**Remotely flown petrol helicopter for spraying crops**

**Who needs it and why**
- Spraying contractors treat small, wet, steep or terraced plots where a tractor damages the crop or cannot go.
- One pilot and one helper bring the machine in a small van, spray many short loads and move on.

**Spraying and flying**
- Carries 9 litres of spray.
- Delivers at least 1.6 l/min, adjustable by the pilot in flight.
- Outer nozzles at least 1.8 m apart.
- Flies at least 30 minutes between refuels.

**Transport and handling**
- Packed for the road: no more than 2.3 m long, 0.6 m wide and 1.15 m high.
- Made ready and packed again without tools.
- Empty mass no more than 17 kg, so that one person can lift it from the van.
- Must accept the contractors' hand-held starter, which drives a 6 mm hexagon.

**Safety**
- The pilot can stop the engine from the ground, and the helper can stop it at the machine.
- After an engine failure the pilot keeps control down to the ground.

**Environment and upkeep**
- 0 to 40 °C, with dust and drifting spray that attacks bare metal.
- Drive parts that wear can be changed with hand tools in a farm workshop.

**Volume and cost**
- 100 machines a year.
- Factory cost no more than €4,500 each, with no more than €10,000 of tooling in total.
- Processes and suppliers are open.

## Design

**What nine litres asks of the rotor**

My dry-mass budget is 13.5 kg. Adding up the pieces gives an estimate of 15.4 kg, so I size for that. Spray adds 9 kg and 1.4 l of petrol about 1 kg, which makes 25.4 kg, or 249 N of lift.

A 2.0 m rotor sweeps 3.1 m². Ideal hover power is 249^1.5 / √(2 × 1.225 × 3.1) = 1.4 kW, or about 2.2 kW with real blades. Tail rotor and drive losses bring it to some 2.6 kW. A 1.6 m rotor would pack more easily but needs a quarter more power, and its lighter blades store less energy for a landing without the engine. I keep 2.0 m and buy a 70 cc, 4.6 kW opposed twin.

**Bottles beside the mast, ballast in the nose**

One 9-litre tank 300 mm ahead of the mast would move the balance by 9 × 300 / 25.4 = 106 mm as it empties. Two 5-litre bottles with 4.5 litres in each, 5 mm behind the mast axis and one on each side, leave the trim almost alone. The engine stands 147 mm ahead of the mast. Pump, pump battery and their box sit about 600 mm ahead on two 20 mm tubes, where they balance the tail.

**Packing a two-metre rotor**

Rigid blades parked fore and aft would reach 1.0 m ahead of the mast and make the machine about 2.35 m long, and a fixed spray bar would break the width limit. The blades fold aft by hand into a foam holder on the tail boom. The two 916 mm spray booms swing up and lean on the nose tubes. Lowered, they put the outer nozzles 2 × (171.9 + 880) = 2,104 mm apart. Friction, set once at the pivot nuts, and a strap replace tools.

**Plates instead of a carbon frame**

Two side plates, 168 mm apart inside, hold the engine. Two inner plates, 48 mm apart, hold the gearbox and tail boom. Carbon laminate would save about 0.6 kg on the four, but the cost aim decides for 3 mm 6061 aluminium, cut by laser and anodised. Deck, tray, yoke and fin carry less and are routed from phenolic laminate. The arches are clamped, so no hole weakens them.

**From 10,900 rpm to 1,450**

The reduction is 7.5 to 1. In one stage, a 17-tooth module 1.5 pinion would need a 128-tooth wheel of 192 mm, which does not fit between the side plates. So a toothed belt takes 20 to 42 teeth and a gear pair 17 to 61. Engine and bridge slide 2 mm in slots to tension the belt.

At full power the mast sees 4,600 / 152 = 30 N m. A steel wheel would need oil and a housing. An acetal one runs dry: at 26 N m the tooth force is 26 / 0.0458 = 568 N, and 568 / (30 × 1.5 × 0.42) = 30 MPa. At the peak of 30 N m it is 35 MPa. That acetal bears this when 50 K warm isn't shown: its fatigue and wear life have to be worked out before release, and a wider wheel drawn if they fall short.

A 66 N m roller freewheel sits between wheel and mast. The tail drive pulley is bolted on the mast's side of it, so both rotors run on when the engine stops. The 5 mm fitted bolt through hub and mast sees 30 / 0.012 = 2.5 kN in each shear plane, or 127 MPa.

A steel flywheel steadies the idle, and a centrifugal clutch frees the rotor for starting. The start shaft ends in a 6 mm hexagon.

**Holding and pitching the blades**

Each 0.31 kg blade, with its mass at about 0.5 m, pulls 0.31 × 0.5 × 152² = 3.6 kN. I take 4 kN with the grip. A needle thrust bearing with a static rating over 10 kN takes the pull. The M6 spindle screw sees 4,000 / 20 = 200 MPa.

Turning the blades to 12 degrees needs about 0.5 N m each, or 36 N for both at their 28 mm arms. Three servos at their rated 1.1 N m give 3 × 1.1 / 0.033 = 100 N, and 290 N at stall.

**Tail drive by belt**

The tail must push 30 / 1.295 = 23 N. A shaft would need two bevel gear sets, with housings and oil. A 9 mm belt with a quarter twist runs inside the 40 mm boom instead, 96 to 22 teeth. The discs clear each other by 1,295 − 999 − 193 = 103 mm.

Turning both tail blades to 25 degrees takes about 19 N at the slider. The servo at rated torque gives 1.1 / 0.033 × 72 / 33 = 73 N.

**Heat beside petrol**

The exhaust headers pass the tail drive pulley and the petrol tank. They climb gently under the pulley, and reach the silencers' height only behind it. They are stainless and lagged, and bent aluminium shields stand over the tank.

**Spray, leads and stop switches**

Four 015 nozzles pass 1.9 l/min at 2 bar. The pump gives about 3.5 × (1 − 2 / 4.8) = 2.0 l/min there. A board varies its speed from a radio channel. Clear 12 mm hose bends round each boom pivot, with length for both positions.

A 7.4 V, 5 Ah pack feeds radio, servos and ignition through fused branches. At 3.7 A, 80% of it lasts 65 minutes. The ignition is cut by a switch on the rear box, or by radio when the pulse is short or missing. A second receiver, in the rear box, cuts it when the helper presses a hand-held radio stop. It acts only on that signal and not on a lost link, since the machine flies out of the helper's reach. The forward leads are tied along the right side plate, away from the headers.

**Making a hundred**

Moulds for six shells would spend the tooling money, so shroud, fan, boxes and lids are printed in PA12. Blocks are milled mostly from one side, with cross holes drilled in jigs. Rails, booms and tubes are sawn stock sections. Engine, blades, servos, bearings, belts, pulleys, pump and bottles are bought.

**Building and changing belts**

The landing gear is welded and powder-coated first. Engine and gearbox are built as units and closed between the side plates. The tail belt is threaded through the boom before the tail shaft and the upper mast block close its loops. Controls, head, tail, nose and spray gear follow, then the blades, and last their holder. Changing the tail belt is a long job: the tail shaft and the tail case's cross bolts are drawn, rotor head and controls come off, and the inner plates must be drawn off the upper block's dowels before it and the layshaft lift.

**Check against the brief**

- 9 litres: met. 4.5-litre bottles would have to be full to the brim, so I use 5-litre ones, 23 mm taller, which leave half a litre of room in each against slopping.
- 1.6 l/min, adjustable: 1.9 by calculation; to be tested.
- Nozzle span 1.8 m: met, 2.10 m.
- 30 minutes: about 40 estimated; to be tested.
- Packed size: met, about 2.05 × 0.53 × 1.03 m over hoses, buckles and raised booms, against 2.3 × 0.6 × 1.15 m.
- No tools for packing: met.
- 17 kg empty: 15.4 kg estimated, over my own budget; to be weighed.
- 6 mm starter hexagon: met.
- Engine stop from ground and machine: the hand switch and both radio stops are fitted; to be tested. The hand switch lies under the rotor's disc, so it may be used only at idle, with the rotor at rest. While the blades turn it is no safe stop, so the helper carries the hand-held radio stop and uses it from outside the disc. Each time the engine is started for work, it must first be tried at idle with the rotor at rest, since a flat battery in it would go unnoticed: the engine must stop, and starts again only once the ignition switch has been turned off and on. False stops in flight have to be ruled out by test.
- Control after engine failure: the freewheel allows it; to be flown.
- Heat, dust and spray: not met yet, and to be tested. The spray would attack bare aluminium, so the landing gear is powder-coated, the silencers have heat-proof paint, and the other aluminium is anodised. Steel is bare on bearings and freewheel race, and only blackened on start shaft, layshaft, spindle, flywheel, clutch, gear hub and tail hub: plating or regular greasing has to be settled for it. The carburettor has no air filter yet, and needs one against the dust. Both boxes have gaskets under their lids and sealed switches, and the charging socket has a cap. Silicone must still close the lead openings and the rims of switches, sockets and voltmeter; it isn't in the model yet. Only the heat shields stay bright, since an anodised face would soak up the headers' heat; how they stand the spray is to be tested.
- Wear parts with hand tools: to be tried. The gear and tail belt need the gearbox opened.
- 100 a year and cost: not costed. Parts, work and jigs must be priced against the €4,500 and the €10,000 of tooling. Aluminium plates, printed shells, stock sections and bought units serve the aim.

Weak spots, all of them still open: the acetal gear wears. The 4 mm teeter pin bends at an estimated 770 MPa, so it is a hardened dowel. Even that is too little for a rotor head: the pin must grow to 5 mm, for 770 × (4 / 5)³ = 394 MPa, and the spindle's wider hole has to be worked out for the blades' pull and the drive torque together. There is no rotor brake, so the blades coast after a stop: one has to be added, or the buyer asked whether waiting outside the disc will do. Take-off mass is just above 25 kg, where some authorities set stricter rules: 0.5 kg must come off, or the buyer must say that those rules suit him. Neither answer is in yet.

**The teeter pin is still too thin**

The model that follows does not yet have the 5 mm teeter pin with a spindle proved for it. This holds up its release.

design.py (build123d, millimetres) builds the pieces and their assembly, and ends with product, the parts list, where each made piece names the folder of its shop programs. Its other words: bodies: what moves as one, the first standing still; joins: how the copies of a body hold; joints: a tree, each at 0 in the pose drawn; stops: copies that meet at the end of a range; loops: pins that close a linkage; couples: gears, screws, belts and cables; cables: drawn only; order: each copy with the way it comes from, and how far; show: about six seconds of the product at work; carries: the load of its use; yearly: how many are made in a year; spec: the ratings, loads, sizes and flows of such a product; drives: what moves each axis; tools: tool points with their payload; balances: it walks, flies, swims or balances. Part 1 of 6:

FILE: design.py
"""Petrol crop-spraying helicopter, folded for transport. x forward, y left, z up; the origin is on the ground under the mast."""

import math
from functools import cache

from build123d import *


SIDES = (-1, 1)  # right, left: copy 1 of a pair is the right one
PITCH = {2.5: 0.45, 3: 0.5, 4: 0.7, 5: 0.8, 6: 1, 8: 1, 20: 1}  # ISO metric: coarse to M6, fine above
CLEAR = {3: 3.4, 4: 4.5, 5: 5.5, 6: 6.6}  # ISO 273 medium
BEARINGS = {"MR126": (6, 12, 4), "MF126": (6, 12, 4), "F686": (6, 13, 5), "688": (8, 16, 5), "6900": (10, 22, 6), "6901": (12, 24, 6), "6805": (25, 37, 7)}
FLANGES = {"MF126": (13.6, 0.8), "F686": (15, 1)}
FITTED = {4: (3, 7, 7, 3), 5: (4, 8, 9, 4), 8: (6, 11, 13, 5.5)}  # ISO 7379 shoulder screws: thread, its length, head diameter and height
PRESS, LEAD_IN = 0.02, 0.5  # a press fit's interference a side, and the chamfer at a seat's mouth
EDGE_BREAK = 0.3  # the chamfer on cut edges that a hand meets
RING_FIT = 0.01  # a ball bearing's interference on the diameter: N7, k5
SEAT = {name: round(outside - RING_FIT, 2) for name, (_, outside, _) in BEARINGS.items()}
BOND = 0.04  # play on the diameter of a seat that is bonded with retaining compound
BONDED = {name: round(outside + BOND, 2) for name, (_, outside, _) in BEARINGS.items()}
SLIP = 0.02  # play on the diameter of a ring or bush that is pushed home by hand
PILOT = 2.3  # for 2.9 tapping screws

# Landing gear
SKID_D, SKID_WALL, SKID_Y = 16, 1.5, 245
ARCH_X = (-214, 120)
ARCH_Z, ARCH_R, ARCH_WALL = 211, 90, 2.5
LOOP_R, LOOP_REACH = 47.5, 118  # the skid's looped ends; from an arch to the centre of a loop
NOTCH = 4  # a notched tube ends this far from the axis of the tube that it is welded to
LOOP_TOP = SKID_D + 2 * LOOP_R
BLOCK = (24, 12, 12)  # corner block
BLOCK_PITCH = 15
SADDLE_L, SADDLE_BOLT, SADDLE_GAP, SADDLE_CAP = 34, 12.5, 0.5, 12  # the arches are clamped, and have no holes

# Frame
FRAME_IN, PLATE_T = 84, 3
FRAME_OUT = FRAME_IN + PLATE_T
UPPER_IN = 24
UPPER_OUT = UPPER_IN + PLATE_T
FOOT_Z, BELLY_Z = ARCH_Z + SKID_D / 2, 248
SIDE_OUTLINE = [(-232, FOOT_Z, 3), (-198, FOOT_Z, 3), (-180, BELLY_Z, 10), (86, BELLY_Z, 10), (104, FOOT_Z, 3), (135, FOOT_Z, 3), (142, 260, 8), (244, 260, 14), (256, 282, 20),
                (256, 460, 8), (178, 499, 10), (100, 499, 10), (62, 480, 10), (20, 437, 10), (-150, 437, 10), (-195, 400, 10), (-232, 345, 10)]
SIDE_WINDOWS = [[(98, 312, 8), (195, 312, 8), (195, 400, 8), (174, 451, 8), (98, 451, 8)],  # cylinder
                [(22, 360, 4), (80, 360, 8), (80, 398, 8), (22, 398, 4)],  # exhaust header
                [(221, 431, 8), (243, 431, 8), (243, 453, 8), (221, 453, 8)],
                [(205, 374, 5), (234, 374, 5), (234, 406, 5), (205, 406, 5)],  # ignition leads
                [(-138, 268, 8), (-50, 268, 8), (-50, 330, 8), (-138, 330, 8)],  # fuel gauge window
                [(-23, 268, 6), (13, 268, 6), (13, 330, 6), (-23, 330, 6)], [(-23, 366, 6), (10, 366, 6), (10, 414, 6), (-23, 414, 6)],  # behind the bottle
                [(40, 308, 6), (82, 308, 6), (82, 332, 6), (40, 332, 6)],  # over the ignition unit
                [(-172, 366, 8), (-50, 366, 8), (-50, 410, 8), (-158, 410, 8), (-172, 397, 8)]]  # lets the header's heat out
SIDE_EYE = (178, 472, 22)
TIE_HOLE = 9  # from the edge that a cable tie goes round
LEAD_TIES = [(-130, 437, 1), (-52, 437, 1), (10, 437, 1), (135, 451, -1)]  # on the plate's top edge, and over the cylinder window
HOSE_TIE, SPACER_TIE_Y = (244.5, 300), (-10, 20)
PACK, PACK_AT, PACK_STRAP, PACK_STRAP_W = (47, 96, 25), (-177, 298), 25, 16  # the flight battery, outside the left side plate
SHIELD_L, SHIELD_W, SHIELD_H, SHIELD_T, SHIELD_R, SHIELD_Z = 150, 50, 25, 1, 1.5, 323  # between header and petrol tank
SPACER_D = 10
SPACERS = [(249, 424), (249, 369), (249, 315), (-218, 325)]
STANDOFFS = [(66, 420), (-75, 426), (-90, 352), (-180, 352)]
UPPER_OUTLINE = [(-275, 372, 4), (-192, 342, 10), (-80, 342, 10), (-50, 372, 10), (82, 372, 4), (82, 457, 4), (12, 457, 6), (-2, 470, 4), (-160, 470, 4), (-178, 436, 6), (-275, 436, 3)]
UPPER_WINDOWS = [[(-116, 394, 4), (47, 394, 4), (47, 444, 4), (-47, 444, 4), (-47, 414, 4), (-116, 414, 4)],  # gear, pulley and idlers
                 [(-116, 426, 4), (-90, 426, 4), (-78, 440, 4), (-59, 440, 4), (-59, 458, 4), (-116, 458, 4)],  # under the deck
                 [(-176, 364, 6), (-128, 364, 6), (-128, 456, 6), (-152, 456, 6), (-176, 418, 6)], [(-256, 378, 4), (-202, 360, 4), (-202, 418, 4), (-256, 418, 4)]]  # beside the boom
DECK_Z, DECK_T = 470, 4
DECK_TOP = DECK_Z + DECK_T
DECK_OUTLINE = [(-166, -24, 4), (-70, -24, 8), (-57, -52, 4), (5, -52, 4), (5, -22, 4), (-20, -17, 6), (-20, 17, 6), (5, 22, 4), (5, 52, 4), (-80, 52, 6), (-86, 62, 4), (-166, 62, 4)]
DECK_BLOCK_X, DECK_BLOCK, DECK_SCREW_Y = (-28, -152), 10, 12

# Engine and clutch
MODULE, GEAR_TEETH, PINION_TEETH, GEAR_BACKLASH, PINION_BACKLASH = 1.5, 61, 17, 0.3, 0.06  # the acetal gear, 50 K warm, takes up half of the backlash
LAY_X = MODULE * (GEAR_TEETH + PINION_TEETH) / 2
BELT_PITCH, BELT_W, BELT_TEETH, BELT_SPAN = 5, 15, 67, 88.25  # HTD 335-5M-15
CLUTCH_TEETH, LAY_TEETH = 20, 42
BELT_SET = 2  # engine and bridge slide so far in their slots to tension the belt
CRANK_X = LAY_X + BELT_SPAN
ENGINE_Z, ENGINE_PLATE_T, ENGINE_BOLTS = 278, 10, 50
ENGINE_PLATE_X, ENGINE_PLATE_SCREWS = (104, 200), (112, 152, 192)
CYLINDER_Z, HEAD_Y, CASE_TOP = 345, 80, 382
PORT_X = CRANK_X - 36  # face of the exhaust ports
PLUG_ANGLE = 40
CRANK_D, CRANK_TAPER, CRANK_THREAD, KEY_W, KEYWAY = 15, 5, 10, 3, 8.6  # the crank's nose: taper 1 : 5, Woodruff key and M10 x 1
FLYWHEEL_Z, FLYWHEEL_D, FLYWHEEL_T, FLYWHEEL_RIM, FLYWHEEL_SPOKE = 392, 98, 10, 10, 9  # 5 kg cm2, which store twice the work of a compression at 2,500 rpm
FLYWHEEL_SEAT, FLYWHEEL_BOSS, FLYWHEEL_BORE, FLANGE_T, FLANGE_SCREW_R = 12, 38, 26, 6, 16
SHROUD_D, SHROUD_H, SHROUD_WALL, SHROUD_INLET, SHROUD_SCREW_X = 106, 68, 2, 88, 22
SHROUD_PLATE_T, SHROUD_HOOD, SHROUD_LUG, SHROUD_LUG_AT = 3, 34, (9, 5), (47, 34)  # an aluminium floor keeps the shroud off the hot crankcase
FAN_D, FAN_H, FAN_BLADES, FAN_HUB, FAN_SCREW_R, FAN_TOP = 85, 18, 8, 52, 22.5, 430
FLANGE_Z, CLUTCH_Z, CLUTCH_T, CLUTCH_D, CLUTCH_SCREW_R = 434, 446, 8, 46, 9.3
CLUTCH_GAP, CLUTCH_NECK, SHOE_ARC = 0.15, 1.6, 140  # the shoes close their gap at about 4,500 rpm
BELL_Z, BELL_D, BELL_TOP, BELL_NECK, LINER_T = 444, 54, 462, 20, 1
BELL_BEARING_Z = (460, 479)
BELT_Z = 474
BRIDGE_Z, BRIDGE_T, BRIDGE_SCREW_X = 487, 8, 16
CAP_D, CAP_T, CAP_SPIGOT, CAP_SCREW_R = 50, 4, 30, 21
CAP_FLOAT = 0.5  # the cap finds the start shaft's axis, and its screws are tightened last
CAP_Z = BRIDGE_Z + BRIDGE_T
CAP_BEARING_Z = CAP_Z - 2
NUT_H, NUT_AF, STARTER_H, STARTER_AF = 8, 12, 8, 6  # the clutch nut, and the 6 mm hexagon for a starter wand, which has the one-way clutch in it
COIL_AT = (210, 415)
THROTTLE_SERVO, THROTTLE_SLANT, THROTTLE_ARM = (227, 326.5), 65, 16  # the servo's axis, and the slope of its link

# Gearbox
MAST_D, MAST_TOP = 12, 602
LOWER_Z, BLOCK_T, LOWER_X, LOWER_SCREWS = 376, 12, (-112, 78), (-80, -16, 28, 72)
MAST_BLOCK_Z, MAST_BLOCK_T, MAST_BLOCK_X, MAST_BLOCK_SCREWS = 446, 10, (-22, 78), (-16, 28, 72)
DOWEL_D, DOWEL_L, DOWEL_X = 4, 10, (6, 50)  # they line the two blocks up on the upper plates
DOWEL_SLOT = 5  # a block's rear dowel places it, and its front one, in a slot along the line of the two, keeps it level
TOWER_D, TOWER_TOP = 34, 496
COLLAR_D, COLLAR_H = 20, 13
GEAR_Z, GEAR_W, GEAR_WEB, GEAR_RECESS, GEAR_BORE, GEAR_SCREW_R = 412, 30, 8, 76, 42, 26.5
FREEWHEEL_RACE, FREEWHEEL_D, FREEWHEEL_L, SLEEVE_D = 25, 32, 30, 16  # HFL2530 on a sleeve that goes on down through the drive pulley
SLEEVE_FLANGE, SLEEVE_FILLET, GEAR_FLOAT = 2, 0.6, 0.2
SLEEVE_TOP = GEAR_Z + GEAR_W + GEAR_FLOAT + SLEEVE_FLANGE
SHIM_T, DRIVE_HUB_D, LAY_HUB_D = 1, 32, 22
MAST_BOLT, LAY_BOLT = 5, 4  # fitted cross bolts in reamed holes, with both shear planes on the shoulder
TAIL_PITCH, TAIL_BELT_W, DRIVE_TEETH, TAIL_TEETH = 3, 9, 96, 22  # HTD 3M
IDLER_X, IDLER_D = -102, 16
TAIL_BELT_IN, TAIL_BELT_OUT = 0.38, 0.9  # from the pitch line to the land and to the back
IDLER_Y = TAIL_TEETH * TAIL_PITCH / math.tau + TAIL_BELT_OUT + IDLER_D / 2

# Head and swashplate
HEAD_Z, HUB_Z, HUB_TOP, HUB_T, HUB_HALF, HUB_NECK, HUB_BOLT_Z = 619, 565, 633, 26, 24, 26, 580
HUB_SLIT, PINCH_X, PINCH_Z = (2.4, 31), -9.5, (570, 590)  # the neck is slit at the back and pinched on the mast
SPINDLE_D, DAMPER_D, DAMPER_L, TEETER_PIN, TEETER_BUSH, TEETER_PLAY, TEETER = 10, 18, 10, 4, 8, 0.05, 2
GRIP_D, GRIP_FLAT, GRIP_START, FORK_START, BLADE_BOLT_R, GRIP_NOSE = 29, 13.5, 26, 62, 79, 11
THRUST, THRUST_Z, THRUST_SHIM = (10, 22, 6), 45.5, 0.5  # a needle thrust bearing on the grip's web, between two 6900s
BLADE_BOLT, BLADE_BUSH = 8, (11, 14, 2)  # bushes reach through the cheeks to the root: diameter, flange diameter and thickness
SPINDLE_HALF = THRUST_Z + THRUST[2] + THRUST_SHIM + BEARINGS["6900"][2]
ARM_R, ARM_FACE, ARM_T, ARM_SCREWS = 28, 22, 9, (36, 42.5)
LINK_L, LINK_T, LINK_SLEEVE, LINK_PIVOT = 81, 8, 13.8, 5
FREE_LINK_T, FREE_LINK_HEAD, LINK_BEARING = 6, 16, (4, 12, 5, 3)  # GE4C: bore, outside, widths of ball and race
ROOT_T, ROOT_D, BLADE_L, CHORD, LEAD = 14, 26, 920, 63, 18  # LEAD: from the bolt's line to the leading edge
DROOP, FOLD = 2.7, 92
INNER_R, OUTER_R, OUTER_DROP = 22, 35, 10  # the swashplate's balls
SWASH_BALL_D, SWASH_BALL_W, SWASH_RACE, SWASH_RACE_W = 18, 10, 22, 7  # EGLM-12, whose plastic ball is bored E10 to slide on the mast
GUIDE_X, GUIDE_T, GUIDE_TOP, GUIDE_SLOT, GUIDE_SLEEVE_D, GUIDE_SCREW_Y = -55, 6, 563, (502, 557), 4, (-14, -3)
GUIDE_ROLLER, GUIDE_SLEEVE_L, GUIDE_PLAY = (6, 16), 31, 0.4  # the roller skews 2.4 degrees in its slot at 12 degrees of roll
BALL_D, BALL_HALF, EYE_D, EYE_T, SHANK = 7.5, 4.5, 11, 3.2, 15  # M3 rod end with a necked ball
SERVO_LINK = 36
SERVO_L, SERVO_W, SERVO_AX, SERVO_UP, SERVO_DOWN, EAR_T, EAR_PITCH = 40.4, 20, 10.1, 10, 26.7, 2.5, (49.5, 10)  # standard servo
HORN_L, HORN_Z, HORN_T = 33, 12.1, 5
HORN_BALL = HORN_Z + HORN_T + BALL_HALF  # from the ears to the ball
POST, POST_RISE, TAIL_POST_RISE = (8, 7), 18, 21
SERVO_TRAVEL = 20  # 12 degrees of collective with 7 of cyclic take 19.5

# Tail
BOOM_Z, BOOM_D, BOOM_WALL, BOOM_X = 405, 40, 1, (-1250, -170)  # it slides in its clamps to tension the belt
TAIL_X = -1295
CLAMP_T, CLAMP_H, CLAMP_BOLT, CLAMP_GAP = 12, 56, 24, 0.5  # the halves meet below the boom, so the upper bolts alone pinch it and free it
CLAMP_X, COLLAR_X, COLLAR_HALF = (-190, -268), (-497, -950), 27
STRUT_D, STRUT_DROP, STRUT_FOOT, STRUT_END_L, STRUT_SOCKET = 7, 13, (-222, 268), 26, 20
ROD_D, ROD_Y, ROD_SCREW, BALL_SPACER = 7, 36, (21.5, 15), 8
ROD_GUIDE_T, ROD_EYE, ROD_EYE_AT = 6, (8.2, 9.2), (35.3, 417.1)  # the eye leaves just the room that the horn's and the lever's arcs need
TAIL_SERVO_X, TAIL_HORN_Y = -125, 35
CASE_HALF, CASE_D, CASE_L, CASE_SCREWS = 22, 46, 105, (60, 90)
CASE_NOSE, CASE_FORK, CASE_BORE, CASE_SLIT = 13, (16.5, 22), 35, (2.4, 55)
FIN_Y, FIN_T = CASE_HALF, 3
FIN_OUTLINE = [(-1343, 494, 1), (-1279, 494, 3), (-1199, 421, 6), (-1199, 368, 6), (-1273, 173, 2), (-1340, 173, 2), (-1300, 367, 20), (-1298, 423, 20), (-1322, 472, 10)]
FIN_WINDOWS = [[(-1308, 476, 4), (-1277, 476, 4), (-1224, 426, 3), (-1286, 426, 3)],
               [(-1286, 376, 3), (-1258, 376, 3), (-1306, 183, 3), (-1324, 183, 3)], [(-1245, 376, 3), (-1212, 376, 3), (-1280, 183, 3), (-1294, 183, 3)]]
TAIL_SHAFT_D, TAIL_HUB_D, TAIL_HUB_Y, TAIL_ANGLE = 6, 13, -72, 12
TAIL_GRIP_D, TAIL_GRIP_START, TAIL_FORK, TAIL_BOLT_R, TAIL_ROOT_T, TAIL_ARM = 16, 12, 34, 45, 6, 13
TAIL_THRUST, TAIL_THRUST_Z = (6, 12, 4.5), 21  # F6-12M on the grip's web, between two MR126s
TAIL_BOLT, TAIL_BUSH = 4, (7, 9, 1)
TAIL_HUB_HALF = TAIL_THRUST_Z + TAIL_THRUST[2] + THRUST_SHIM + BEARINGS["MR126"][2]
TAIL_BLADE_L, TAIL_CHORD, TAIL_HANG = 148, 26, (23, 5)
SLIDER_Y, YOKE_Y, YOKE_T, TAIL_LINK_T, SLIDER_RING_D = -36, -47, 6, 3, 24
TAIL_LINK = YOKE_Y - TAIL_HUB_Y
LEVER_ARM, LEVER_T, LEVER_PIN, LEVER_AXLE = 33, 3, 3, 6
LEVER_POSTS = (0, -12.5)  # the axle, and a second one that ties the two levers together
LEVER_BOSS, LEVER_BOSS_H, LEVER_FOOT = 16, 20, 5  # the bracket that holds the axle's two MF126s
HOLDER_X, HOLDER_T = -752, 10
HOLDER_OUTLINE = [(60, 380, 2), (54, 436, 10), (106, 522, 10), (108, 590, 20), (101, 615, 12)]
HOLDER_HOLE, HOLDER_MOUTH, HOLDER_FLARE = 38, 30, 42  # the foam grips the boom, and opens over it from above
HOLDER_WAYS = [(-41, -27, 399), (27, 48, 430)]  # from, to and top of the ways for the struts and the tail rod, where the foam would be crushed

# Exhausts
PIPE_D, PIPE_WALL, PIPE_Y, PIPE_Z = 40, 1, 60, 385
CONE_X, BARREL_X = -200, (-636, -256)
HEADER_D, HEADER_WALL, HEADER_R, HEADER_RISE, LAGGING_D, COUPLER = 22, 0.8, 55, (70, -76), 27, (27, 26)
HEADER_FLANGE, HEADER_SCREW = (42, 28, 3), 16
OUTLET_D, OUTLET_R, OUTLET_BEND, OUTLET_LEG, OUTLET_UP = 14, 35, 75, (16, 14), 10
HANGER_CORD, HANGER_BACK, HANGER_TAB = 9, 13, 2

# Nose
NOSE_D, NOSE_WALL, NOSE_Y, NOSE_Z, NOSE_X = 20, 1.5, 100, 457, (66, 630)
NOSE_CLAMP_X, NOSE_CLAMP, NOSE_CLAMP_BOLT, NOSE_CLAMP_SLIT = (79, 207), (14, 34, 46), 15, 3.4
YOKE_X, NOSE_YOKE_T = 624, 4
TRAY_BOLT_X = (546, 614)
NOSE_BOX, NOSE_BOX_X, NOSE_BOX_Z, BOX_WALL, LID_T, BOX_BOSS = (90, 148, 39), 594, 478, 2, 3, 5.5
SEAL_T = 1  # the gaskets under the lids, when squeezed
NOSE_FEET = [(x, y) for x in (-36, 20) for y in (-52, 52)]
NOSE_SEAM, CHARGE_D, CHARGE_AT = 20, 12, (-45, 15)  # the charging socket, in the rear wall
YOKE_BLOCK, YOKE_SCREW = (12, 10, 12), (83, 2)
METER, METER_AT, SWITCH_D, SWITCH_AT = (39, 19), (-2, -36), 20, (4, 22)
PUMP_X, PUMP_Y, PUMP_Z, PUMP_PORT = 590, 13, 448, 13
PUMP_FEET = [(x, y) for x in (-20, 20) for y in (-26, 26)]
REAR_BOX, REAR_BOX_X, REAR_BOX_Z, REAR_LUG_X = (110, 82, 26), -244, 436, (-245, -215)
BOARD_T, BOARD_RISE = 1.6, 7
NOSE_LEADS, REAR_LEADS, REAR_GROMMET = (50, 24), (-8, 17), (42, 10)
PUMP_BOARD, PUMP_BOARD_AT = (38, 72), (-19, 22)
BUS_BOARD, BUS_BOARD_AT = (74, 52), (14, -4)
XT60, XT60_AT, XT60_SCREW = (16, 8.5), (15, 14), 12.5  # the flight battery's socket, in the left wall
LEAD_PADS = (8.8, 3)  # pitch and holes of the flight battery's soldered leads
BOARD_INSET, PLUG_H = 4, 10  # a JST XH stands 9.8 high with its plug
PUMP_SOCKETS = {"pump battery": (7, 23), "pump": (-9, 3), "pump pulse in": (2.2, -31), "pump switch": (7, 4), "voltmeter": (10.5, -6.5)}
BUS_SOCKETS = {"flight battery": (1, 20), "ignition switch": (29, 2), "receiver": (-20, -20), "stop receiver": (-16, 19), "stabiliser": (-3, -9), "ignition": (28, -9), "pump pulse out": (-6, -20),
               "right servo": (-27, 2), "throttle servo": (-16, 2), "rear servo": (-5, 2), "left servo": (6, 2), "tail servo": (17, 2)}

# Spray system
BOTTLE_D, BOTTLE_H, BOTTLE_X, BOTTLE_Y, BOTTLE_WALL, BOTTLE_NECK = 170, 266, -5, 175, 1.6, 106
LID_D, LID_H = 114, 34
STRAP_Z, STRAP_W, STRAP_T, STRAP_SLOT = (305, 380), 17, 1.5, 27
ANGLE, ANGLE_T = 20, 2
RAIL_X, RAIL_HALF = (-48, 38), 256
CRADLE_Z, CRADLE_L, CRADLE_SCREW = 355, 140, 55
TANK, TANK_X, TANK_PORT, TANK_STRAP_Y = (200, 112, 68), -25, 34, 24
BAR_X, BAR, BAR_T, BAR_HALF = 149, (30, 20), 2, 253
SPRAY_D, SPRAY_WALL, SPRAY_L, SPRAY_BUTT, SPRAY_LEAN = 20, 1, 910, 6, 8.6
PIVOT_Y, PIVOT_Z = 171.9, LOOP_TOP + BAR_T + 2.2 + SPRAY_D / 2  # lowered, a boom lies on the head of the bar's bolt
BOOM_PLUG_L = 90  # from the butt to beyond the bolt that the lowered boom lies on
PLUG_SCREW_AT = 60
NOZZLE_AT = (230, 880)
BRACKET, BRACKET_L, BRACKET_SCREW, BRACKET_OUT, NOZZLE_AHEAD = (30, 25), 26, 8, 16, 27
NOZZLE_STEM, UNION_D, BOOM_STRAP_AT = 10, 14, 339
HOSE_D, TEE_LUG, TEE_ARM, ELBOW_DROP = 12, 13.5, 24, 52
TIE_X = 332  # cable tie round the hoses


# ---------------------------------------------------------------- sketches and features that many pieces share

LOW = (Align.CENTER, Align.CENTER, Align.MIN)


def polar(r, angle):
    return r * math.cos(math.radians(angle)), r * math.sin(math.radians(angle))


def outline(points, plane=Plane.XY):
    """A face through corners (u, v), or (u, v, radius) where a corner is rounded."""
    spots, runs = [Vector(p[0], p[1]) for p in points], []
    for k, p in enumerate(points):
        here, radius = spots[k], p[2] if len(p) > 2 else 0
        back, ahead = (spots[k - 1] - here).normalized(), (spots[(k + 1) % len(spots)] - here).normalized()
        half = math.radians(back.get_angle(ahead)) / 2
        leg = radius / math.tan(half)
        runs.append([here + back * leg, here + (back + ahead).normalized() * (radius / math.sin(half) - radius), here + ahead * leg] if radius else [here])
    edges = []
    for run, following in zip(runs, runs[1:] + runs[:1]):
        if len(run) == 3:
            edges.append(Edge.make_three_point_arc(*run))
        if (run[-1] - following[0]).length > 1e-6:
            edges.append(Edge.make_line(run[-1], following[0]))
    face = Face(Wire(edges))
    return plane * (face if face.normal_at().Z > 0 else -face)


def half_section(points):
    """What a turned piece is revolved from: corners (r, z), or (r, z, chamfer)."""
    spots, corners = [Vector(p[0], p[1]) for p in points], []
    for k, p in enumerate(points):
        neighbours = (spots[k - 1], spots[(k + 1) % len(spots)])
        corners += [spots[k] + (n - spots[k]).normalized() * p[2] for n in neighbours] if len(p) > 2 else [spots[k]]
    return outline([(c.X, c.Y) for c in corners], Plane.XZ)


def mirrored(points):
    """The whole of an outline whose half at u > 0 is given."""
    return points + [(-p[0], *p[1:]) for p in points[::-1]]


def boss(start, way, d, length, mode=Mode.ADD):
    with Locations(Plane(start, z_dir=way).location):
        Cylinder(d / 2, length, align=LOW, mode=mode)


def bore(start, way, d, depth):
    boss(start, way, d, depth, Mode.SUBTRACT)


def led_in(start, way, d, depth, chamfer=LEAD_IN):
    """A bore with a lead-in chamfer at its mouth."""
    bore(start, way, d, depth)
    with Locations(at(start, way)):
        Cone(d / 2 + chamfer, d / 2, chamfer, align=LOW, mode=Mode.SUBTRACT)


def tapped(start, way, d, depth):
    """A blind thread, with the tap drill's hole running on beyond it."""
    bore(start, way, d, depth)
    bore(start, way, d - PITCH[d], depth + 2.5 * PITCH[d])


def slab(x, y, z, mode=Mode.ADD):
    """A box between two values on each axis."""
    with Locations((sum(x) / 2, sum(y) / 2, sum(z) / 2)):
        Box(abs(x[1] - x[0]), abs(y[1] - y[0]), abs(z[1] - z[0]), mode=mode)


def at(point, way=(0, 0, 1), x=None):
    """The place of a piece whose z axis points that way."""
    return Plane(point, x_dir=x or ((0, 1, 0) if abs(Vector(way).normalized().X) > 0.999 else tuple(Vector(1, 0, 0) - Vector(way).normalized() * Vector(way).normalized().X)), z_dir=way).location


def outward(side, x, y, z):
    return at((x, side * y, z), (0, side, 0))


def spot(place, *point):
    return (place * Pos(*point)).position


def heading(place, way=(0, 0, 1)):
    return spot(place, *way) - place.position


def gear_outline(teeth, backlash):
    """Involute teeth, 20 degrees, with a tooth on +x."""
    pitch_r = MODULE * teeth / 2
    base, tip, root = pitch_r * math.cos(math.radians(20)), pitch_r + MODULE, pitch_r - 1.25 * MODULE
    involute = lambda r: math.tan(math.acos(base / r)) - math.acos(base / r)
    half = lambda r: math.degrees((math.pi * MODULE / 2 - backlash) / (2 * pitch_r) + involute(pitch_r) - involute(max(r, base)))
    radii = [max(base, root) + (tip - max(base, root)) * f for f in (0, 0.15, 0.45, 1)]
    edges = []
    for k in range(teeth):
        a, b = 360 * k / teeth, 360 * (k + 1) / teeth
        rising, falling = [polar(r, a - half(r)) for r in radii], [polar(r, a + half(r)) for r in radii[::-1]]
        edges += [Edge.make_spline([Vector(p) for p in rising]), Edge.make_line(rising[-1], falling[0]), Edge.make_spline([Vector(p) for p in falling])]
        gap = [falling[-1], polar(root, a + half(root)), polar(root, b - half(root)), polar(radii[0], b - half(root))]
        edges += [Edge.make_line(p, q) for p, q in zip(gap, gap[1:]) if math.dist(p, q) > 1e-6]
    return Face(Wire(edges))


def aerofoil(x, front, back, thick, fullness=0.0):
    """A symmetric section across x from the leading edge at y = front; fullness 1 makes it an ellipse."""
    def half(f):
        naca = 5 * (0.2969 * math.sqrt(f) - 0.126 * f - 0.3516 * f**2 + 0.2843 * f**3 - 0.1015 * f**4)
        return thick * ((1 - fullness) * naca + fullness * math.sqrt(f * (1 - f))) + 0.15 * f
    stations = [1 - math.cos(math.pi * k / 16) for k in range(9)]
    upper, lower = ([Vector(x, front + (back - front) * f, s * half(min(f, 1))) for f in stations] for s in (1, -1))
    skins = [Edge.make_spline(run, parameters=list(range(len(run)))) for run in (upper[::-1], lower)]
    return Face(Wire([*skins, Edge.make_line(lower[-1], upper[-1])]))


def band(points, thick):
    """A strap that lies round a convex outline of rounded corners."""
    inside = outline(points)
    return Face(inside.outer_wire().offset_2d(thick), [inside.outer_wire()])


# ---------------------------------------------------------------- standard parts

@cache
def make_screw(d, length):  # ISO 4762
    with BuildPart() as screw:
        revolve(half_section([(0, -length), (d / 2, -length, 0.12 * d), (d / 2, 0), (0.75 * d + 0.5, 0), (0.75 * d + 0.5, d, 0.08 * d), (0, d)]), Axis.Z)
        with BuildSketch(Plane.XY.offset(d)):
            RegularPolygon({3: 2.5, 4: 3, 5: 4, 6: 5}[d] / 2, 6, major_radius=False)
        extrude(amount=-0.55 * d, mode=Mode.SUBTRACT)
    return screw.part


@cache
def make_button_screw(d, length):  # ISO 7380
    r, h = {3: 2.85, 4: 3.8, 5: 4.75, 6: 5.25}[d], 0.55 * d
    with BuildPart() as screw:
        revolve(half_section([(0, -length), (d / 2, -length, 0.12 * d), (d / 2, 0), (r, 0), (r, 0.15 * h), (0.8 * r, 0.6 * h), (0.5 * r, h), (0, h)]), Axis.Z)
        with BuildSketch(Plane.XY.offset(h)):
            RegularPolygon({3: 2, 4: 2.5, 5: 3, 6: 4}[d] / 2, 6, major_radius=False)
        extrude(amount=-0.6 * h, mode=Mode.SUBTRACT)
    return screw.part


@cache
def make_tapping_screw(length):  # 2.9, pan head
    with BuildPart() as screw:
        revolve(half_section([(0, -length), (0.3, -length), (1.45, 2.3 - length), (1.45, 0), (2.75, 0), (2.75, 2.4, 1), (0, 2.4)]), Axis.Z)
        slab((-1.4, 1.4), (-0.3, 0.3), (1.2, 2.4), Mode.SUBTRACT)
        slab((-0.3, 0.3), (-1.4, 1.4), (1.2, 2.4), Mode.SUBTRACT)
    return screw.part


@cache
def make_set_screw(d, length):  # ISO 4026
    with BuildPart() as screw:
        revolve(half_section([(0, -length), (d / 2, -length, 0.12 * d), (d / 2, 0), (0, 0)]), Axis.Z)
        with BuildSketch():
            RegularPolygon(d / 4, 6, major_radius=False)
        extrude(amount=-1.5, mode=Mode.SUBTRACT)
    return screw.part


@cache
def make_shoulder_screw(d, length):  # its thread is one size under the shoulder; the origin is where the shoulder bears
    core, shoulder, head = (d - 1) / 2, d / 2 - 0.02, 0.75 * d
    with BuildPart() as screw:
        revolve(half_section([(0, -3 * core), (core, -3 * core, 0.3), (core, 0), (shoulder, 0), (shoulder, length), (head, length), (head, length + 2.5, 0.3), (0, length + 2.5)]), Axis.Z)
        with BuildSketch(Plane.XY.offset(length + 2.5)):
            RegularPolygon(d / 4, 6, major_radius=False)
        extrude(amount=-1.5, mode=Mode.SUBTRACT)
    return screw.part


@cache
def make_fitted_bolt(d, length):  # ISO 7379, class 12.9; the origin is under the head
    thread, long, head, high = FITTED[d]
    shoulder = (d - SLIP) / 2
    with BuildPart() as bolt:
        revolve(half_section([(0, -length - long), (thread / 2, -length - long, 0.12 * thread), (thread / 2, -length), (shoulder, -length, 0.2), (shoulder, 0), (head / 2, 0), (head / 2, high, 0.4), (0, high)]), Axis.Z)
        with BuildSketch(Plane.XY.offset(high)):
            RegularPolygon(d / 4, 6, major_radius=False)
        extrude(amount=-0.6 * high, mode=Mode.SUBTRACT)
    return bolt.part


@cache
def make_lock_nut(d):  # ISO 10511
    flats, body, high = {3: (5.5, 2.4, 4), 4: (7, 3.2, 5), 6: (10, 5.2, 7), 10: (14, 5, 8)}[d]
    with BuildPart() as nut:
        with BuildSketch():
            RegularPolygon(flats / 2, 6, major_radius=False)
        extrude(amount=body)
        with Locations((0, 0, body)):
            Cone(0.47 * flats, 0.4 * flats, high - body, align=LOW)
        Hole(d / 2)
    return nut.part


@cache
def make_ring(inside, outside, high):  # washers, pins and plain tubes
    with BuildPart() as ring:
        Cylinder(outside / 2, high, align=LOW)
        if inside:
            Hole(inside / 2)
    return ring.part


@cache
def make_stud(length):  # M3 threaded rod
    with BuildPart() as stud:
        boss((0, 0, 0), (0, 0, -1), 3, length)
    return stud.part


@cache
def make_bearing_inner(name):
    d, outside, width = BEARINGS[name]
    with BuildPart() as ring:
        add(make_ring(d, round(d + 0.32 * (outside - d), 1), width))
        if name in FLANGES:  # its raceway; the other bearings are drawn without
            with Locations((0, 0, width / 2)):
                Torus((d + outside) / 4, 0.3 * (outside - d) / 2 + 0.03, mode=Mode.SUBTRACT)
    return ring.part


@cache
def make_bearing_outer(name):  # with the balls and shields
    d, outside, width = BEARINGS[name]
    shield, rim = (d + 0.32 * (outside - d)) / 2 + 0.08, (outside - 0.32 * (outside - d)) / 2
    with BuildPart() as ring:
        revolve(half_section([(shield, 0.3), (rim, 0.3), (rim, 0), (outside / 2, 0), (outside / 2, width), (rim, width), (rim, width - 0.3), (shield, width - 0.3)]), Axis.Z)
        if name in FLANGES:
            add(make_ring(2 * rim, *FLANGES[name]))
            with Locations((0, 0, width / 2)):
                Torus((d + outside) / 4, 0.3 * (outside - d) / 2)
    return ring.part


@cache
def make_thrust_washer(size):  # the housing washer of a thrust bearing, with its balls or needles and their cage
    d, outside, high = size
    return make_ring(d + 0.2, outside - 0.1, 0.7 * high)


@cache
def make_thrust_race(size):  # its shaft washer
    d, outside, high = size
    with BuildPart() as race:
        boss((0, 0, 0.7 * high), (0, 0, 1), outside - 0.3, 0.3 * high)
        Hole(d / 2)
    return race.part


@cache
def make_rod_end():  # the ball's centre is the origin, the shank points along x
    with BuildPart() as end:
        Cylinder(EYE_D / 2, EYE_T)
        with Locations(at((EYE_D / 2 - 1, 0, 0), (1, 0, 0))):
            Cone(EYE_T / 2 - 0.1, 2.6, 2.5, align=LOW)
        boss((EYE_D / 2 + 1.5, 0, 0), (1, 0, 0), 5.2, SHANK - EYE_D / 2 - 1.5)
        Sphere(BALL_D / 2 + 0.03, rotation=(0, 0, 90), mode=Mode.SUBTRACT)
        bore((SHANK, 0, 0), (-1, 0, 0), 3, 7.5)
    return end.part


@cache
def make_link_ball():
    with BuildPart() as ball:
        Sphere(BALL_D / 2)
        Cylinder(2.2, 2 * BALL_HALF)
        Hole(1.52)
    return ball.part


@cache
def make_spherical_ball(hole, d, width):
    with BuildPart() as ball:
        Sphere(d / 2)
        Box(d, d, width, mode=Mode.INTERSECT)
        Hole(hole / 2)
    return ball.part


@cache
def make_spherical_race(ball, outside, width):
    with BuildPart() as race:
        Cylinder(outside / 2, width)
        Sphere(ball / 2 + 0.03, mode=Mode.SUBTRACT)
    return race.part


# ---------------------------------------------------------------- bought units

def pulley_radius(teeth, pitch):
    return teeth * pitch / math.tau


@cache
def make_pulley(teeth, pitch, width, hole, hub=0, hub_d=0, across=(0, 0), neck=None):
    """A flanged HTD pulley with a groove on +x. The belt's middle is z = 0; the hub, with holes across it on -y and +y, and a neck for a bearing's inner ring lie below."""
    r = pulley_radius(teeth, pitch) - (0.57 if pitch == 5 else TAIL_BELT_IN)
    groove, depth, face = 0.65 * pitch, 0.43 * pitch, width / 2 + 0.5
    with BuildPart() as pulley:
        with BuildSketch():
            Circle(r)
            with PolarLocations(r, teeth):
                SlotOverall(2 * depth, groove, mode=Mode.SUBTRACT)
        extrude(amount=face, both=True)
        for z in (face, -face - 1):
            boss((0, 0, z), (0, 0, 1), 2 * r + 4, 1)
        if r > 25:  # a large pulley is a rim on a pierced web
            for s in SIDES:
                with BuildSketch(Plane.XY.offset(2 * s)):
                    Circle(r - 6)
                    Circle(hub_d / 2, mode=Mode.SUBTRACT)
                extrude(amount=s * face, mode=Mode.SUBTRACT)
            with PolarLocations((r - 6 + hub_d / 2) / 2, 6):
                Hole(0.38 * (r - 6 - hub_d / 2))
            led_in((0, 0, face + 1), (0, 0, -1), hole, width, 0.8)
        if hub:
            boss((0, 0, -face - 1), (0, 0, -1), hub_d, hub)
        if neck:
            boss((0, 0, -face - 1 - hub), (0, 0, -1), *neck)
        for s, d in zip(SIDES, across):
            if d:
                bore((0, 0, -face - 1 - hub / 2), (0, s, 0), d, hub_d)
        Hole(hole / 2)
    return pulley.part


def make_main_belt():  # the lay pulley is at the origin, the clutch pulley on +x
    r1, r2 = pulley_radius(LAY_TEETH, BELT_PITCH), pulley_radius(CLUTCH_TEETH, BELT_PITCH)
    slant = math.asin((r1 - r2) / BELT_SPAN)
    run, wrap = BELT_SPAN * math.cos(slant), r1 * (math.pi / 2 + slant)

    def point(s, h):  # s along the pitch line from the rear of the lay pulley, h outside it
        side, s = math.copysign(1, s), abs(s)
        turn = math.pi - min(s, wrap) / r1 - max(s - wrap - run, 0) / r2
        if s > wrap + run:
            return BELT_SPAN + (r2 + h) * math.cos(turn), side * (r2 + h) * math.sin(turn)
        along = max(s - wrap, 0)
        return (r1 + h) * math.cos(turn) + along * math.cos(slant), side * ((r1 + h) * math.sin(turn) - along * math.sin(slant))

    tooth = [(-1.55, -0.6), (-1.2, -1.9), (-0.5, -2.5), (0.5, -2.5), (1.2, -1.9), (1.55, -0.6)]
    with BuildPart() as belt:
        with BuildLine() as back:
            for s in SIDES:
                Line(point(s * wrap, 1.2), point(s * (wrap + run), 1.2))
            ThreePointArc(point(wrap, 1.2), point(0, 1.2), point(-wrap, 1.2))
            ThreePointArc(point(wrap + run, 1.2), (BELT_SPAN + r2 + 1.2, 0), point(-wrap - run, 1.2))
        teeth = Wire.make_polygon([point(k * BELT_PITCH + u, h + 0.06) for k in range(-(BELT_TEETH // 2), BELT_TEETH // 2 + 1) for u, h in tooth])
        extrude(Face(back.wire(), [teeth]), amount=BELT_W / 2, both=True)
    return belt.part


def make_tail_belt():  # from the mast at the origin, between the idlers and with a quarter twist to the tail; without its teeth
    big, small, idler = pulley_radius(DRIVE_TEETH, TAIL_PITCH), pulley_radius(TAIL_TEETH, TAIL_PITCH), IDLER_D / 2 + TAIL_BELT_OUT
    leave = math.degrees(math.atan2(IDLER_Y, IDLER_X) - math.acos((big + idler) / math.hypot(IDLER_X, IDLER_Y)))
    start, end, thick = IDLER_X - 20, TAIL_X + 20, TAIL_BELT_IN + TAIL_BELT_OUT

    def edge(h):
        on_idler = lambda a, s: (IDLER_X + polar(idler - h, a)[0], s * (IDLER_Y + polar(idler - h, a)[1]))
        on_pulley = lambda s: (polar(big + h, leave)[0], s * polar(big + h, leave)[1])
        edges = [Edge.make_three_point_arc(on_pulley(-1), (big + h, 0), on_pulley(1))]
        for s in SIDES:
            edges += [Edge.make_line(on_pulley(s), on_idler(leave + 180, s)), Edge.make_three_point_arc(*(on_idler(a, s) for a in (leave + 180, leave / 2 + 225, 270))),
                      Edge.make_line(on_idler(270, s), (start, s * (small + h)))]
        return edges

    ends = [Edge.make_line((start, s * (small - TAIL_BELT_IN)), (start, s * (small + TAIL_BELT_OUT))) for s in SIDES]
    with BuildPart() as belt:
        extrude(Face(Wire(edge(-TAIL_BELT_IN) + edge(TAIL_BELT_OUT) + ends)), amount=TAIL_BELT_W / 2, both=True)
        for s in SIDES:
            corners = [(s * (small + h), w * TAIL_BELT_W / 2) for h, w in ((-TAIL_BELT_IN, -1), (TAIL_BELT_OUT, -1), (TAIL_BELT_OUT, 1), (-TAIL_BELT_IN, 1))]
            loft([Rot(-90 * f, 0, 0) * outline(corners, Plane.YZ.offset(start + (end - start) * f)) for f in (0, 1 / 3, 2 / 3, 1)], ruled=True)
        with BuildSketch(Plane.XZ) as turn:
            with Locations((end, 0)):
                SlotCenterToCenter(2 * (end - TAIL_X), 2 * (small - TAIL_BELT_IN + thick))
                SlotCenterToCenter(2 * (end - TAIL_X), 2 * (small - TAIL_BELT_IN), mode=Mode.SUBTRACT)
                Rectangle(60, 60, align=(Align.MIN, Align.CENTER), mode=Mode.SUBTRACT)
        extrude(amount=TAIL_BELT_W / 2, both=True)
    return belt.part


def make_freewheel():  # the drawn cup with its rollers; its lips stand clear of the race
    rollers, cup = FREEWHEEL_RACE / 2 + 0.03, FREEWHEEL_D / 2
    with BuildPart() as freewheel:
        revolve(half_section([(rollers, 0, SLEEVE_FILLET), (cup, 0, 0.3), (cup, FREEWHEEL_L, 0.3), (rollers, FREEWHEEL_L, SLEEVE_FILLET)]), Axis.Z)
    return freewheel.part


def make_idler_sleeve():
    with BuildPart() as sleeve:
        revolve(half_section([(2.55, 0), (4.5, 0), (4.5, 11), (4.2, 11), (4.2, 23), (2.55, 23)]), Axis.Z)
    return sleeve.part


def make_idler_roller():
    return make_ring(8.5, IDLER_D, 11)


EAR_HOLES = [(SERVO_AX - SERVO_L / 2 + u * EAR_PITCH[0] / 2, v * EAR_PITCH[1] / 2) for u in SIDES for v in SIDES]


@cache
def make_servo():  # the ears' underside is z = 0, the output turns about z
    middle = SERVO_AX - SERVO_L / 2
    with BuildPart() as case:
        slab((SERVO_AX - SERVO_L, SERVO_AX), (-SERVO_W / 2, SERVO_W / 2), (-SERVO_DOWN, SERVO_UP))
        fillet(case.edges().filter_by(Axis.Z), 1)
        for z in (-4, -21):  # seams between lid, middle and floor
            with BuildSketch(Plane.XY.offset(z)):
                with Locations((middle, 0)):
                    Rectangle(SERVO_L + 1, SERVO_W + 1)
                    Rectangle(SERVO_L - 0.8, SERVO_W - 0.8, mode=Mode.SUBTRACT)
            extrude(amount=0.4, mode=Mode.SUBTRACT)
        with BuildSketch():
            with Locations((middle, 0)):
                RectangleRounded(EAR_PITCH[0] + 6, SERVO_W, 1.5)
            with Locations(*EAR_HOLES):
                Circle(CLEAR[3] / 2, mode=Mode.SUBTRACT)
        extrude(amount=EAR_T)
        boss((0, 0, SERVO_UP), (0, 0, 1), 13, 1.6)
        bore((0, 0, SERVO_UP + 1.6), (0, 0, -1), 6, 8)
    return case.part


@cache
def make_servo_output():  # 25-tooth spline, drawn plain
    with BuildPart() as output:
        boss((0, 0, SERVO_UP - 6.3), (0, 0, 1), 5.9, 11.7)
        bore((0, 0, SERVO_UP + 5.4), (0, 0, -1), 3, 6)
    return output.part


@cache
def make_servo_horn():
    with BuildPart() as horn:
        extrude(outline([(-5.5, -6, 5), (HORN_L + 3.5, -3, 2.5), (HORN_L + 3.5, 3, 2.5), (-5.5, 6, 5)], Plane.XY.offset(HORN_Z)), amount=HORN_T)
        bore((0, 0, HORN_Z), (0, 0, 1), 5.9, SERVO_UP + 5.4 - HORN_Z)
        Hole(CLEAR[3] / 2)
        with Locations((HORN_L, 0)):
            Hole(1.5)
    return horn.part


def make_engine():  # opposed twin two-stroke; the mounting face is z = 0
    level, top, port = CYLINDER_Z - ENGINE_Z, CASE_TOP - ENGINE_Z, PORT_X - CRANK_X
    carb_x, carb_z = CARB[0] - CRANK_X, CARB[1] - ENGINE_Z
    with BuildPart() as engine:
        with BuildSketch():
            RectangleRounded(ENGINE_BOLTS + 14, ENGINE_BOLTS + 14, 7)
        extrude(amount=12)
        revolve(half_section([(0, 12), (27, 12), (27, 40), (31, 44), (31, 90), (28, 94), (28, top), (16, top), (14, top + 6), (0, top + 6)]), Axis.Z)
        for s in SIDES:
            boss((0, 0, level), (0, s, 0), 44, HEAD_Y - 2)
            for y in range(HEAD_Y - 40, HEAD_Y + 1, 5):
                extrude(outline([(-31, level - 30, 9), (31, level - 30, 9), (31, level + 30, 9), (-31, level + 30, 9)], Plane.XZ.offset(-s * (y - 0.75))), amount=0.75, both=True)
            slab((port, 0), (s * PIPE_Y - 21, s * PIPE_Y + 21), (level - 12, level + 12))
            bore((port, s * PIPE_Y, level), (1, 0, 0), HEADER_D - 3, 12)
            for y in (-HEADER_SCREW, HEADER_SCREW):
                bore((port, s * PIPE_Y + y, level), (1, 0, 0), 4, 10)
            way = (math.sin(math.radians(PLUG_ANGLE)), s * math.cos(math.radians(PLUG_ANGLE)), 0)
            boss(Vector(5, s * HEAD_Y, level) - Vector(way) * 5, way, 14, 12)  # spark plug
            boss((5, s * HEAD_Y, level), way, 8, 26)
            bore((s * SHROUD_SCREW_X, 0, top), (0, 0, -1), 4, 9)
        slab((20, carb_x - 14), (-20, 20), (carb_z - 16, carb_z + 16))  # reed block
        slab((carb_x - 14, carb_x + 12), (-17, 17), (carb_z - 15, carb_z + 15))  # carburettor
        with Locations(at((carb_x + 12, 0, carb_z), (1, 0, 0))):
            Cone(12, 18, 14, align=LOW)
            Cone(9, 16.5, 14, align=LOW, mode=Mode.SUBTRACT)
        boss((carb_x - 6, -17, carb_z + 8), (0, -1, 0), 4, 8)  # fuel nipple
        boss((carb_x, 17, carb_z), (0, 1, 0), 10, 25)
        bore((carb_x, 42, carb_z), (0, -1, 0), 5.05, 40)
        bore((0, 0, top + 6), (0, 0, -1), CRANK_D + 0.05, 90)
        with GridLocations(ENGINE_BOLTS, ENGINE_BOLTS, 2, 2):
            Cylinder(2.5, 11, align=LOW, mode=Mode.SUBTRACT)
    return engine.part


def crank_radius(z):
    """Of the taper, which starts 1 below the flywheel; z is from the flywheel's underside."""
    return (CRANK_D - (z + 1) / CRANK_TAPER) / 2


def make_crankshaft():  # with its key
    foot, seat = CASE_TOP - ENGINE_Z - 83.9, FLYWHEEL_Z - ENGINE_Z
    neck, end = seat + FLYWHEEL_SEAT - 1, seat + FLYWHEEL_SEAT + 10
    with BuildPart() as crank:
        revolve(half_section([(0, foot), (CRANK_D / 2, foot), (CRANK_D / 2, seat - 1), (crank_radius(FLYWHEEL_SEAT - 1), neck), (CRANK_THREAD / 2, neck), (CRANK_THREAD / 2, end, 0.6), (0, end)]), Axis.Z)
        slab((0, KEYWAY - 0.2), (SLIP / 2 - KEY_W / 2, KEY_W / 2 - SLIP / 2), (seat + 1, neck - 1))
    return crank.part

def make_throttle_lever():  # with the carburettor's spindle; z is the spindle, from the middle of the frame
    face = FRAME_IN - HORN_BALL - BALL_HALF
    with BuildPart() as lever:
        boss((0, 0, 2.1), (0, 0, 1), 5, face - 2.1)
        with BuildSketch(Plane.XY.offset(face - 5)):
            with Locations((THROTTLE_ARM / 2, 0)):
                SlotCenterToCenter(THROTTLE_ARM, 8)
            with Locations((THROTTLE_ARM, 0)):
                Circle(1.5, mode=Mode.SUBTRACT)
        extrude(amount=5)
    return lever.part


@cache
def make_plug_cap():  # z along the spark plug, the lead leaves along x
    with BuildPart() as cap:
        boss((0, 0, 12), (0, 0, 1), 14, 16)
        with Locations((0, 0, 28)):
            Sphere(7, rotation=(0, 0, 90))
        boss((0, 0, 28), (1, 0, 0), 8, 20)
        bore((0, 0, 12), (0, 0, 1), 7.7, 14)
    return cap.part


@cache
def make_coil():  # its lug lies on z = 0, with the bolt at the origin; the windings hang along y
    with BuildPart() as coil:
        extrude(outline([(-6, -6, 5), (6, -6, 5), (6, 8), (-6, 8)]), amount=2)
        boss((0, 6, 11), (0, 1, 0), 22, 34)
        boss((-14, 8, 9), (0, 1, 0), 14, 33)
        slab((-6, 6), (6, 40), (0, 4))
        Hole(CLEAR[4] / 2)
    return coil.part


def header_corners(start=0, short=0):
    """The header's line from its flange on x = 0 up to the exhaust's level."""
    rise = PIPE_Z - CYLINDER_Z
    return [Vector(-start, 0, 0), Vector(HEADER_RISE[0] - PORT_X, 0, 0), Vector(HEADER_RISE[1] - PORT_X, 0, rise), Vector(CONE_X + short - PORT_X, 0, rise)]


def bent_tube(corners, inside, outside):
    with BuildPart() as tube:
        with BuildLine() as path:
            FilletPolyline(*corners, radius=HEADER_R)
        with BuildSketch(Plane.YZ.offset(corners[0].X)):
            Circle(outside / 2)
            Circle(inside / 2, mode=Mode.SUBTRACT)
        sweep(path=path.wire())
    return tube.part


@cache
def make_header_lagging():  # keeps the header's heat from tank, straps and belt; its turns are drawn only on the slope
    corners = header_corners(8, COUPLER[1] / 2 + 1)
    slope = (corners[2] - corners[1]).normalized()
    with BuildPart() as lagging:
        add(bent_tube(corners, HEADER_D, LAGGING_D))
        for k in range(24):
            with BuildSketch(Plane(corners[1] + slope * (12 + 5 * k), z_dir=slope)):
                Circle(LAGGING_D / 2 + 0.7)
                Circle(LAGGING_D / 2 - 0.5, mode=Mode.SUBTRACT)
            extrude(amount=2.5)
    return lagging.part


@cache
def make_coupler_clamp():  # a spring band with its two ears on +x
    with BuildPart() as clamp:
        add(make_ring(COUPLER[0] - 0.06, COUPLER[0] + 2, 8))
        for s in SIDES:
            slab((COUPLER[0] / 2, COUPLER[0] / 2 + 7), (s * 3, s * 4), (1, 7))
    return clamp.part


RUBBER_GROMMET_HOLE = 12  # hole in the panel
RUBBER_GROMMET_T = 2  # panel thickness
RUBBER_GROMMET_BORE = 8  # bore, for the cable
RUBBER_GROMMET_OD = 16  # flange diameter
RUBBER_GROMMET_F = 2  # flange thickness, each side
RUBBER_GROMMET_H = 6  # height over all
RUBBER_GROMMET_SKIN = 0  # skin that closes the bore at the outer face, 0 if open


def make_rubber_grommet_grommet():
    with BuildPart() as grommet:
        with Locations((0, 0, RUBBER_GROMMET_F / 2), (0, 0, -RUBBER_GROMMET_T - RUBBER_GROMMET_F / 2)):
            Cylinder(RUBBER_GROMMET_OD / 2, RUBBER_GROMMET_F)
        fillet(grommet.edges(), 0.4 * RUBBER_GROMMET_F)
        with Locations((0, 0, -RUBBER_GROMMET_T / 2)):
            Cylinder(RUBBER_GROMMET_HOLE / 2, RUBBER_GROMMET_T)  # the groove that the panel sits in
        with Locations((0, 0, RUBBER_GROMMET_F - RUBBER_GROMMET_SKIN)):
            Cylinder(RUBBER_GROMMET_BORE / 2, RUBBER_GROMMET_H - RUBBER_GROMMET_SKIN, align=(Align.CENTER, Align.CENTER, Align.MAX), mode=Mode.SUBTRACT)
        rims = grommet.edges().filter_by(GeomType.CIRCLE).filter_by(lambda e: abs(e.radius - RUBBER_GROMMET_BORE / 2) < 0.01).sort_by(Axis.Z)
        fillet(rims[:1] if RUBBER_GROMMET_SKIN else rims, 0.2 * RUBBER_GROMMET_F)
    return grommet.part


def make_rear_grommet():  # lines the slot in the box's wall, which lies on z = 0
    length, width = REAR_GROMMET
    with BuildPart() as grommet:
        for grow, z, high in ((4, -1.5, 1.5), (0, 0, BOX_WALL), (4, BOX_WALL, 1.5)):
            with BuildSketch(Plane.XY.offset(z)):
                for size, mode in ((grow, Mode.ADD), (-4, Mode.SUBTRACT)):
                    SlotOverall(length + size, width + size, mode=mode)
            extrude(amount=high)
    return grommet.part


@cache
def make_pipe_hanger(side):  # a silicone-sleeved loop round x, with a tab to the boom's upper bolt
    face, high = side * (UPPER_OUT - PIPE_Y), BOOM_Z + CLAMP_BOLT - PIPE_Z
    with BuildPart() as hanger:
        Torus((PIPE_D + HANGER_CORD) / 2 - 0.2, HANGER_CORD / 2, rotation=(0, 90, 0))
        tab = [(-4, 0), (4, 0), (4, high - 16), (HANGER_BACK + 6, high - 2, 3), (HANGER_BACK + 2, high + 6, 3), (-4, high - 10)]
        extrude(outline(tab, Plane.XZ.offset(-face)), amount=HANGER_TAB, dir=(0, side, 0))
        slab((-3, 3), (face, -side * (PIPE_D + HANGER_CORD) / 2), (0, 4))
        bore((HANGER_BACK, face, high), (0, side, 0), CLEAR[3], HANGER_TAB)
    return hanger.part


@cache
def make_main_blade():  # the bolt is the origin, the tip on +x, the leading edge toward -y
    with BuildPart() as blade:
        loft([aerofoil(8, -10, 10, ROOT_T - 2, 1), aerofoil(22, -13, 15, ROOT_T - 2, 0.8), aerofoil(48, -LEAD, 38, 10, 0.2), aerofoil(80, -LEAD, CHORD - LEAD, 8),
              aerofoil(BLADE_L - 55, -LEAD, CHORD - LEAD, 7.6), aerofoil(BLADE_L - 25, 10 - LEAD, CHORD - LEAD, 6), aerofoil(BLADE_L, 40 - LEAD, CHORD - LEAD, 2.5)], ruled=True)
        Cylinder(ROOT_D / 2, ROOT_T)
        Hole(BLADE_BOLT / 2 + SLIP)
    return blade.part


@cache
def make_tail_blade():
    with BuildPart() as blade:
        loft([aerofoil(4, -5, 5, TAIL_ROOT_T - 1, 1), aerofoil(12, -7, 9, TAIL_ROOT_T - 1, 0.6), aerofoil(26, -8, TAIL_CHORD - 8, 4),
              aerofoil(TAIL_BLADE_L - 8, -8, TAIL_CHORD - 8, 3.2), aerofoil(TAIL_BLADE_L, -4, TAIL_CHORD - 12, 2)], ruled=True)
        Cylinder(7.5, TAIL_ROOT_T)
        Hole(TAIL_BOLT / 2 + SLIP)
    return blade.part


@cache
def make_bottle():
    def wall(t):
        r, neck = BOTTLE_D / 2 - t, BOTTLE_NECK / 2 - 3 * t
        return outline([(0, t), (r, t, 24 - t), (r, 207 - t / 2, 26 - t), (neck, 234 - t / 2, 4), (neck, BOTTLE_H), (0, BOTTLE_H)], Plane.XZ)
    with BuildPart() as bottle:
        revolve(wall(0), Axis.Z)
        revolve(wall(BOTTLE_WALL), Axis.Z, mode=Mode.SUBTRACT)
        boss((0, 0, 0), (0, 0, 1), 26, 7)
        Hole(8)
    return bottle.part


@cache
def make_bottle_cap():  # the origin is where it seals on the neck
    with BuildPart() as cap:
        revolve(outline([(0, 0), (BOTTLE_NECK / 2, 0), (BOTTLE_NECK / 2, 5 - LID_H), (LID_D / 2, 5 - LID_H), (LID_D / 2, 3, 5), (0, 3)], Plane.XZ), Axis.Z)
        with Locations((0, 0, 7 - LID_H)):
            with PolarLocations(LID_D / 2 - 1, 18):
                Cylinder(2.6, LID_H - 6, align=LOW)
        Hole(0.75)  # vent
    return cap.part


@cache
def make_bottle_strap():  # round the bottle at the origin, and through the side plate on +y
    plate, r = BOTTLE_Y - FRAME_OUT, BOTTLE_D / 2
    leave = math.degrees(math.atan2(plate, STRAP_SLOT) - math.acos(r / math.hypot(plate, STRAP_SLOT)))
    with BuildPart() as strap:
        with BuildLine() as loop:
            x, y = polar(r, leave)
            ThreePointArc((x, y), (0, -r), (-x, y))
            Polyline((x, y), (STRAP_SLOT, plate), (STRAP_SLOT, plate + PLATE_T), (-STRAP_SLOT, plate + PLATE_T), (-STRAP_SLOT, plate), (-x, y))
        extrude(Face(loop.wire().offset_2d(STRAP_T), [loop.wire()]), amount=STRAP_W / 2, both=True)
        with Locations(Rot(0, 0, -96) * Pos(r + 2.5, 0, 0)):  # buckle
            Box(3, 14, STRAP_W + 6)
            with Locations((1.5, -3, 0), (1.5, 3, 0)):
                Box(2, 3, STRAP_W, mode=Mode.SUBTRACT)
    return strap.part
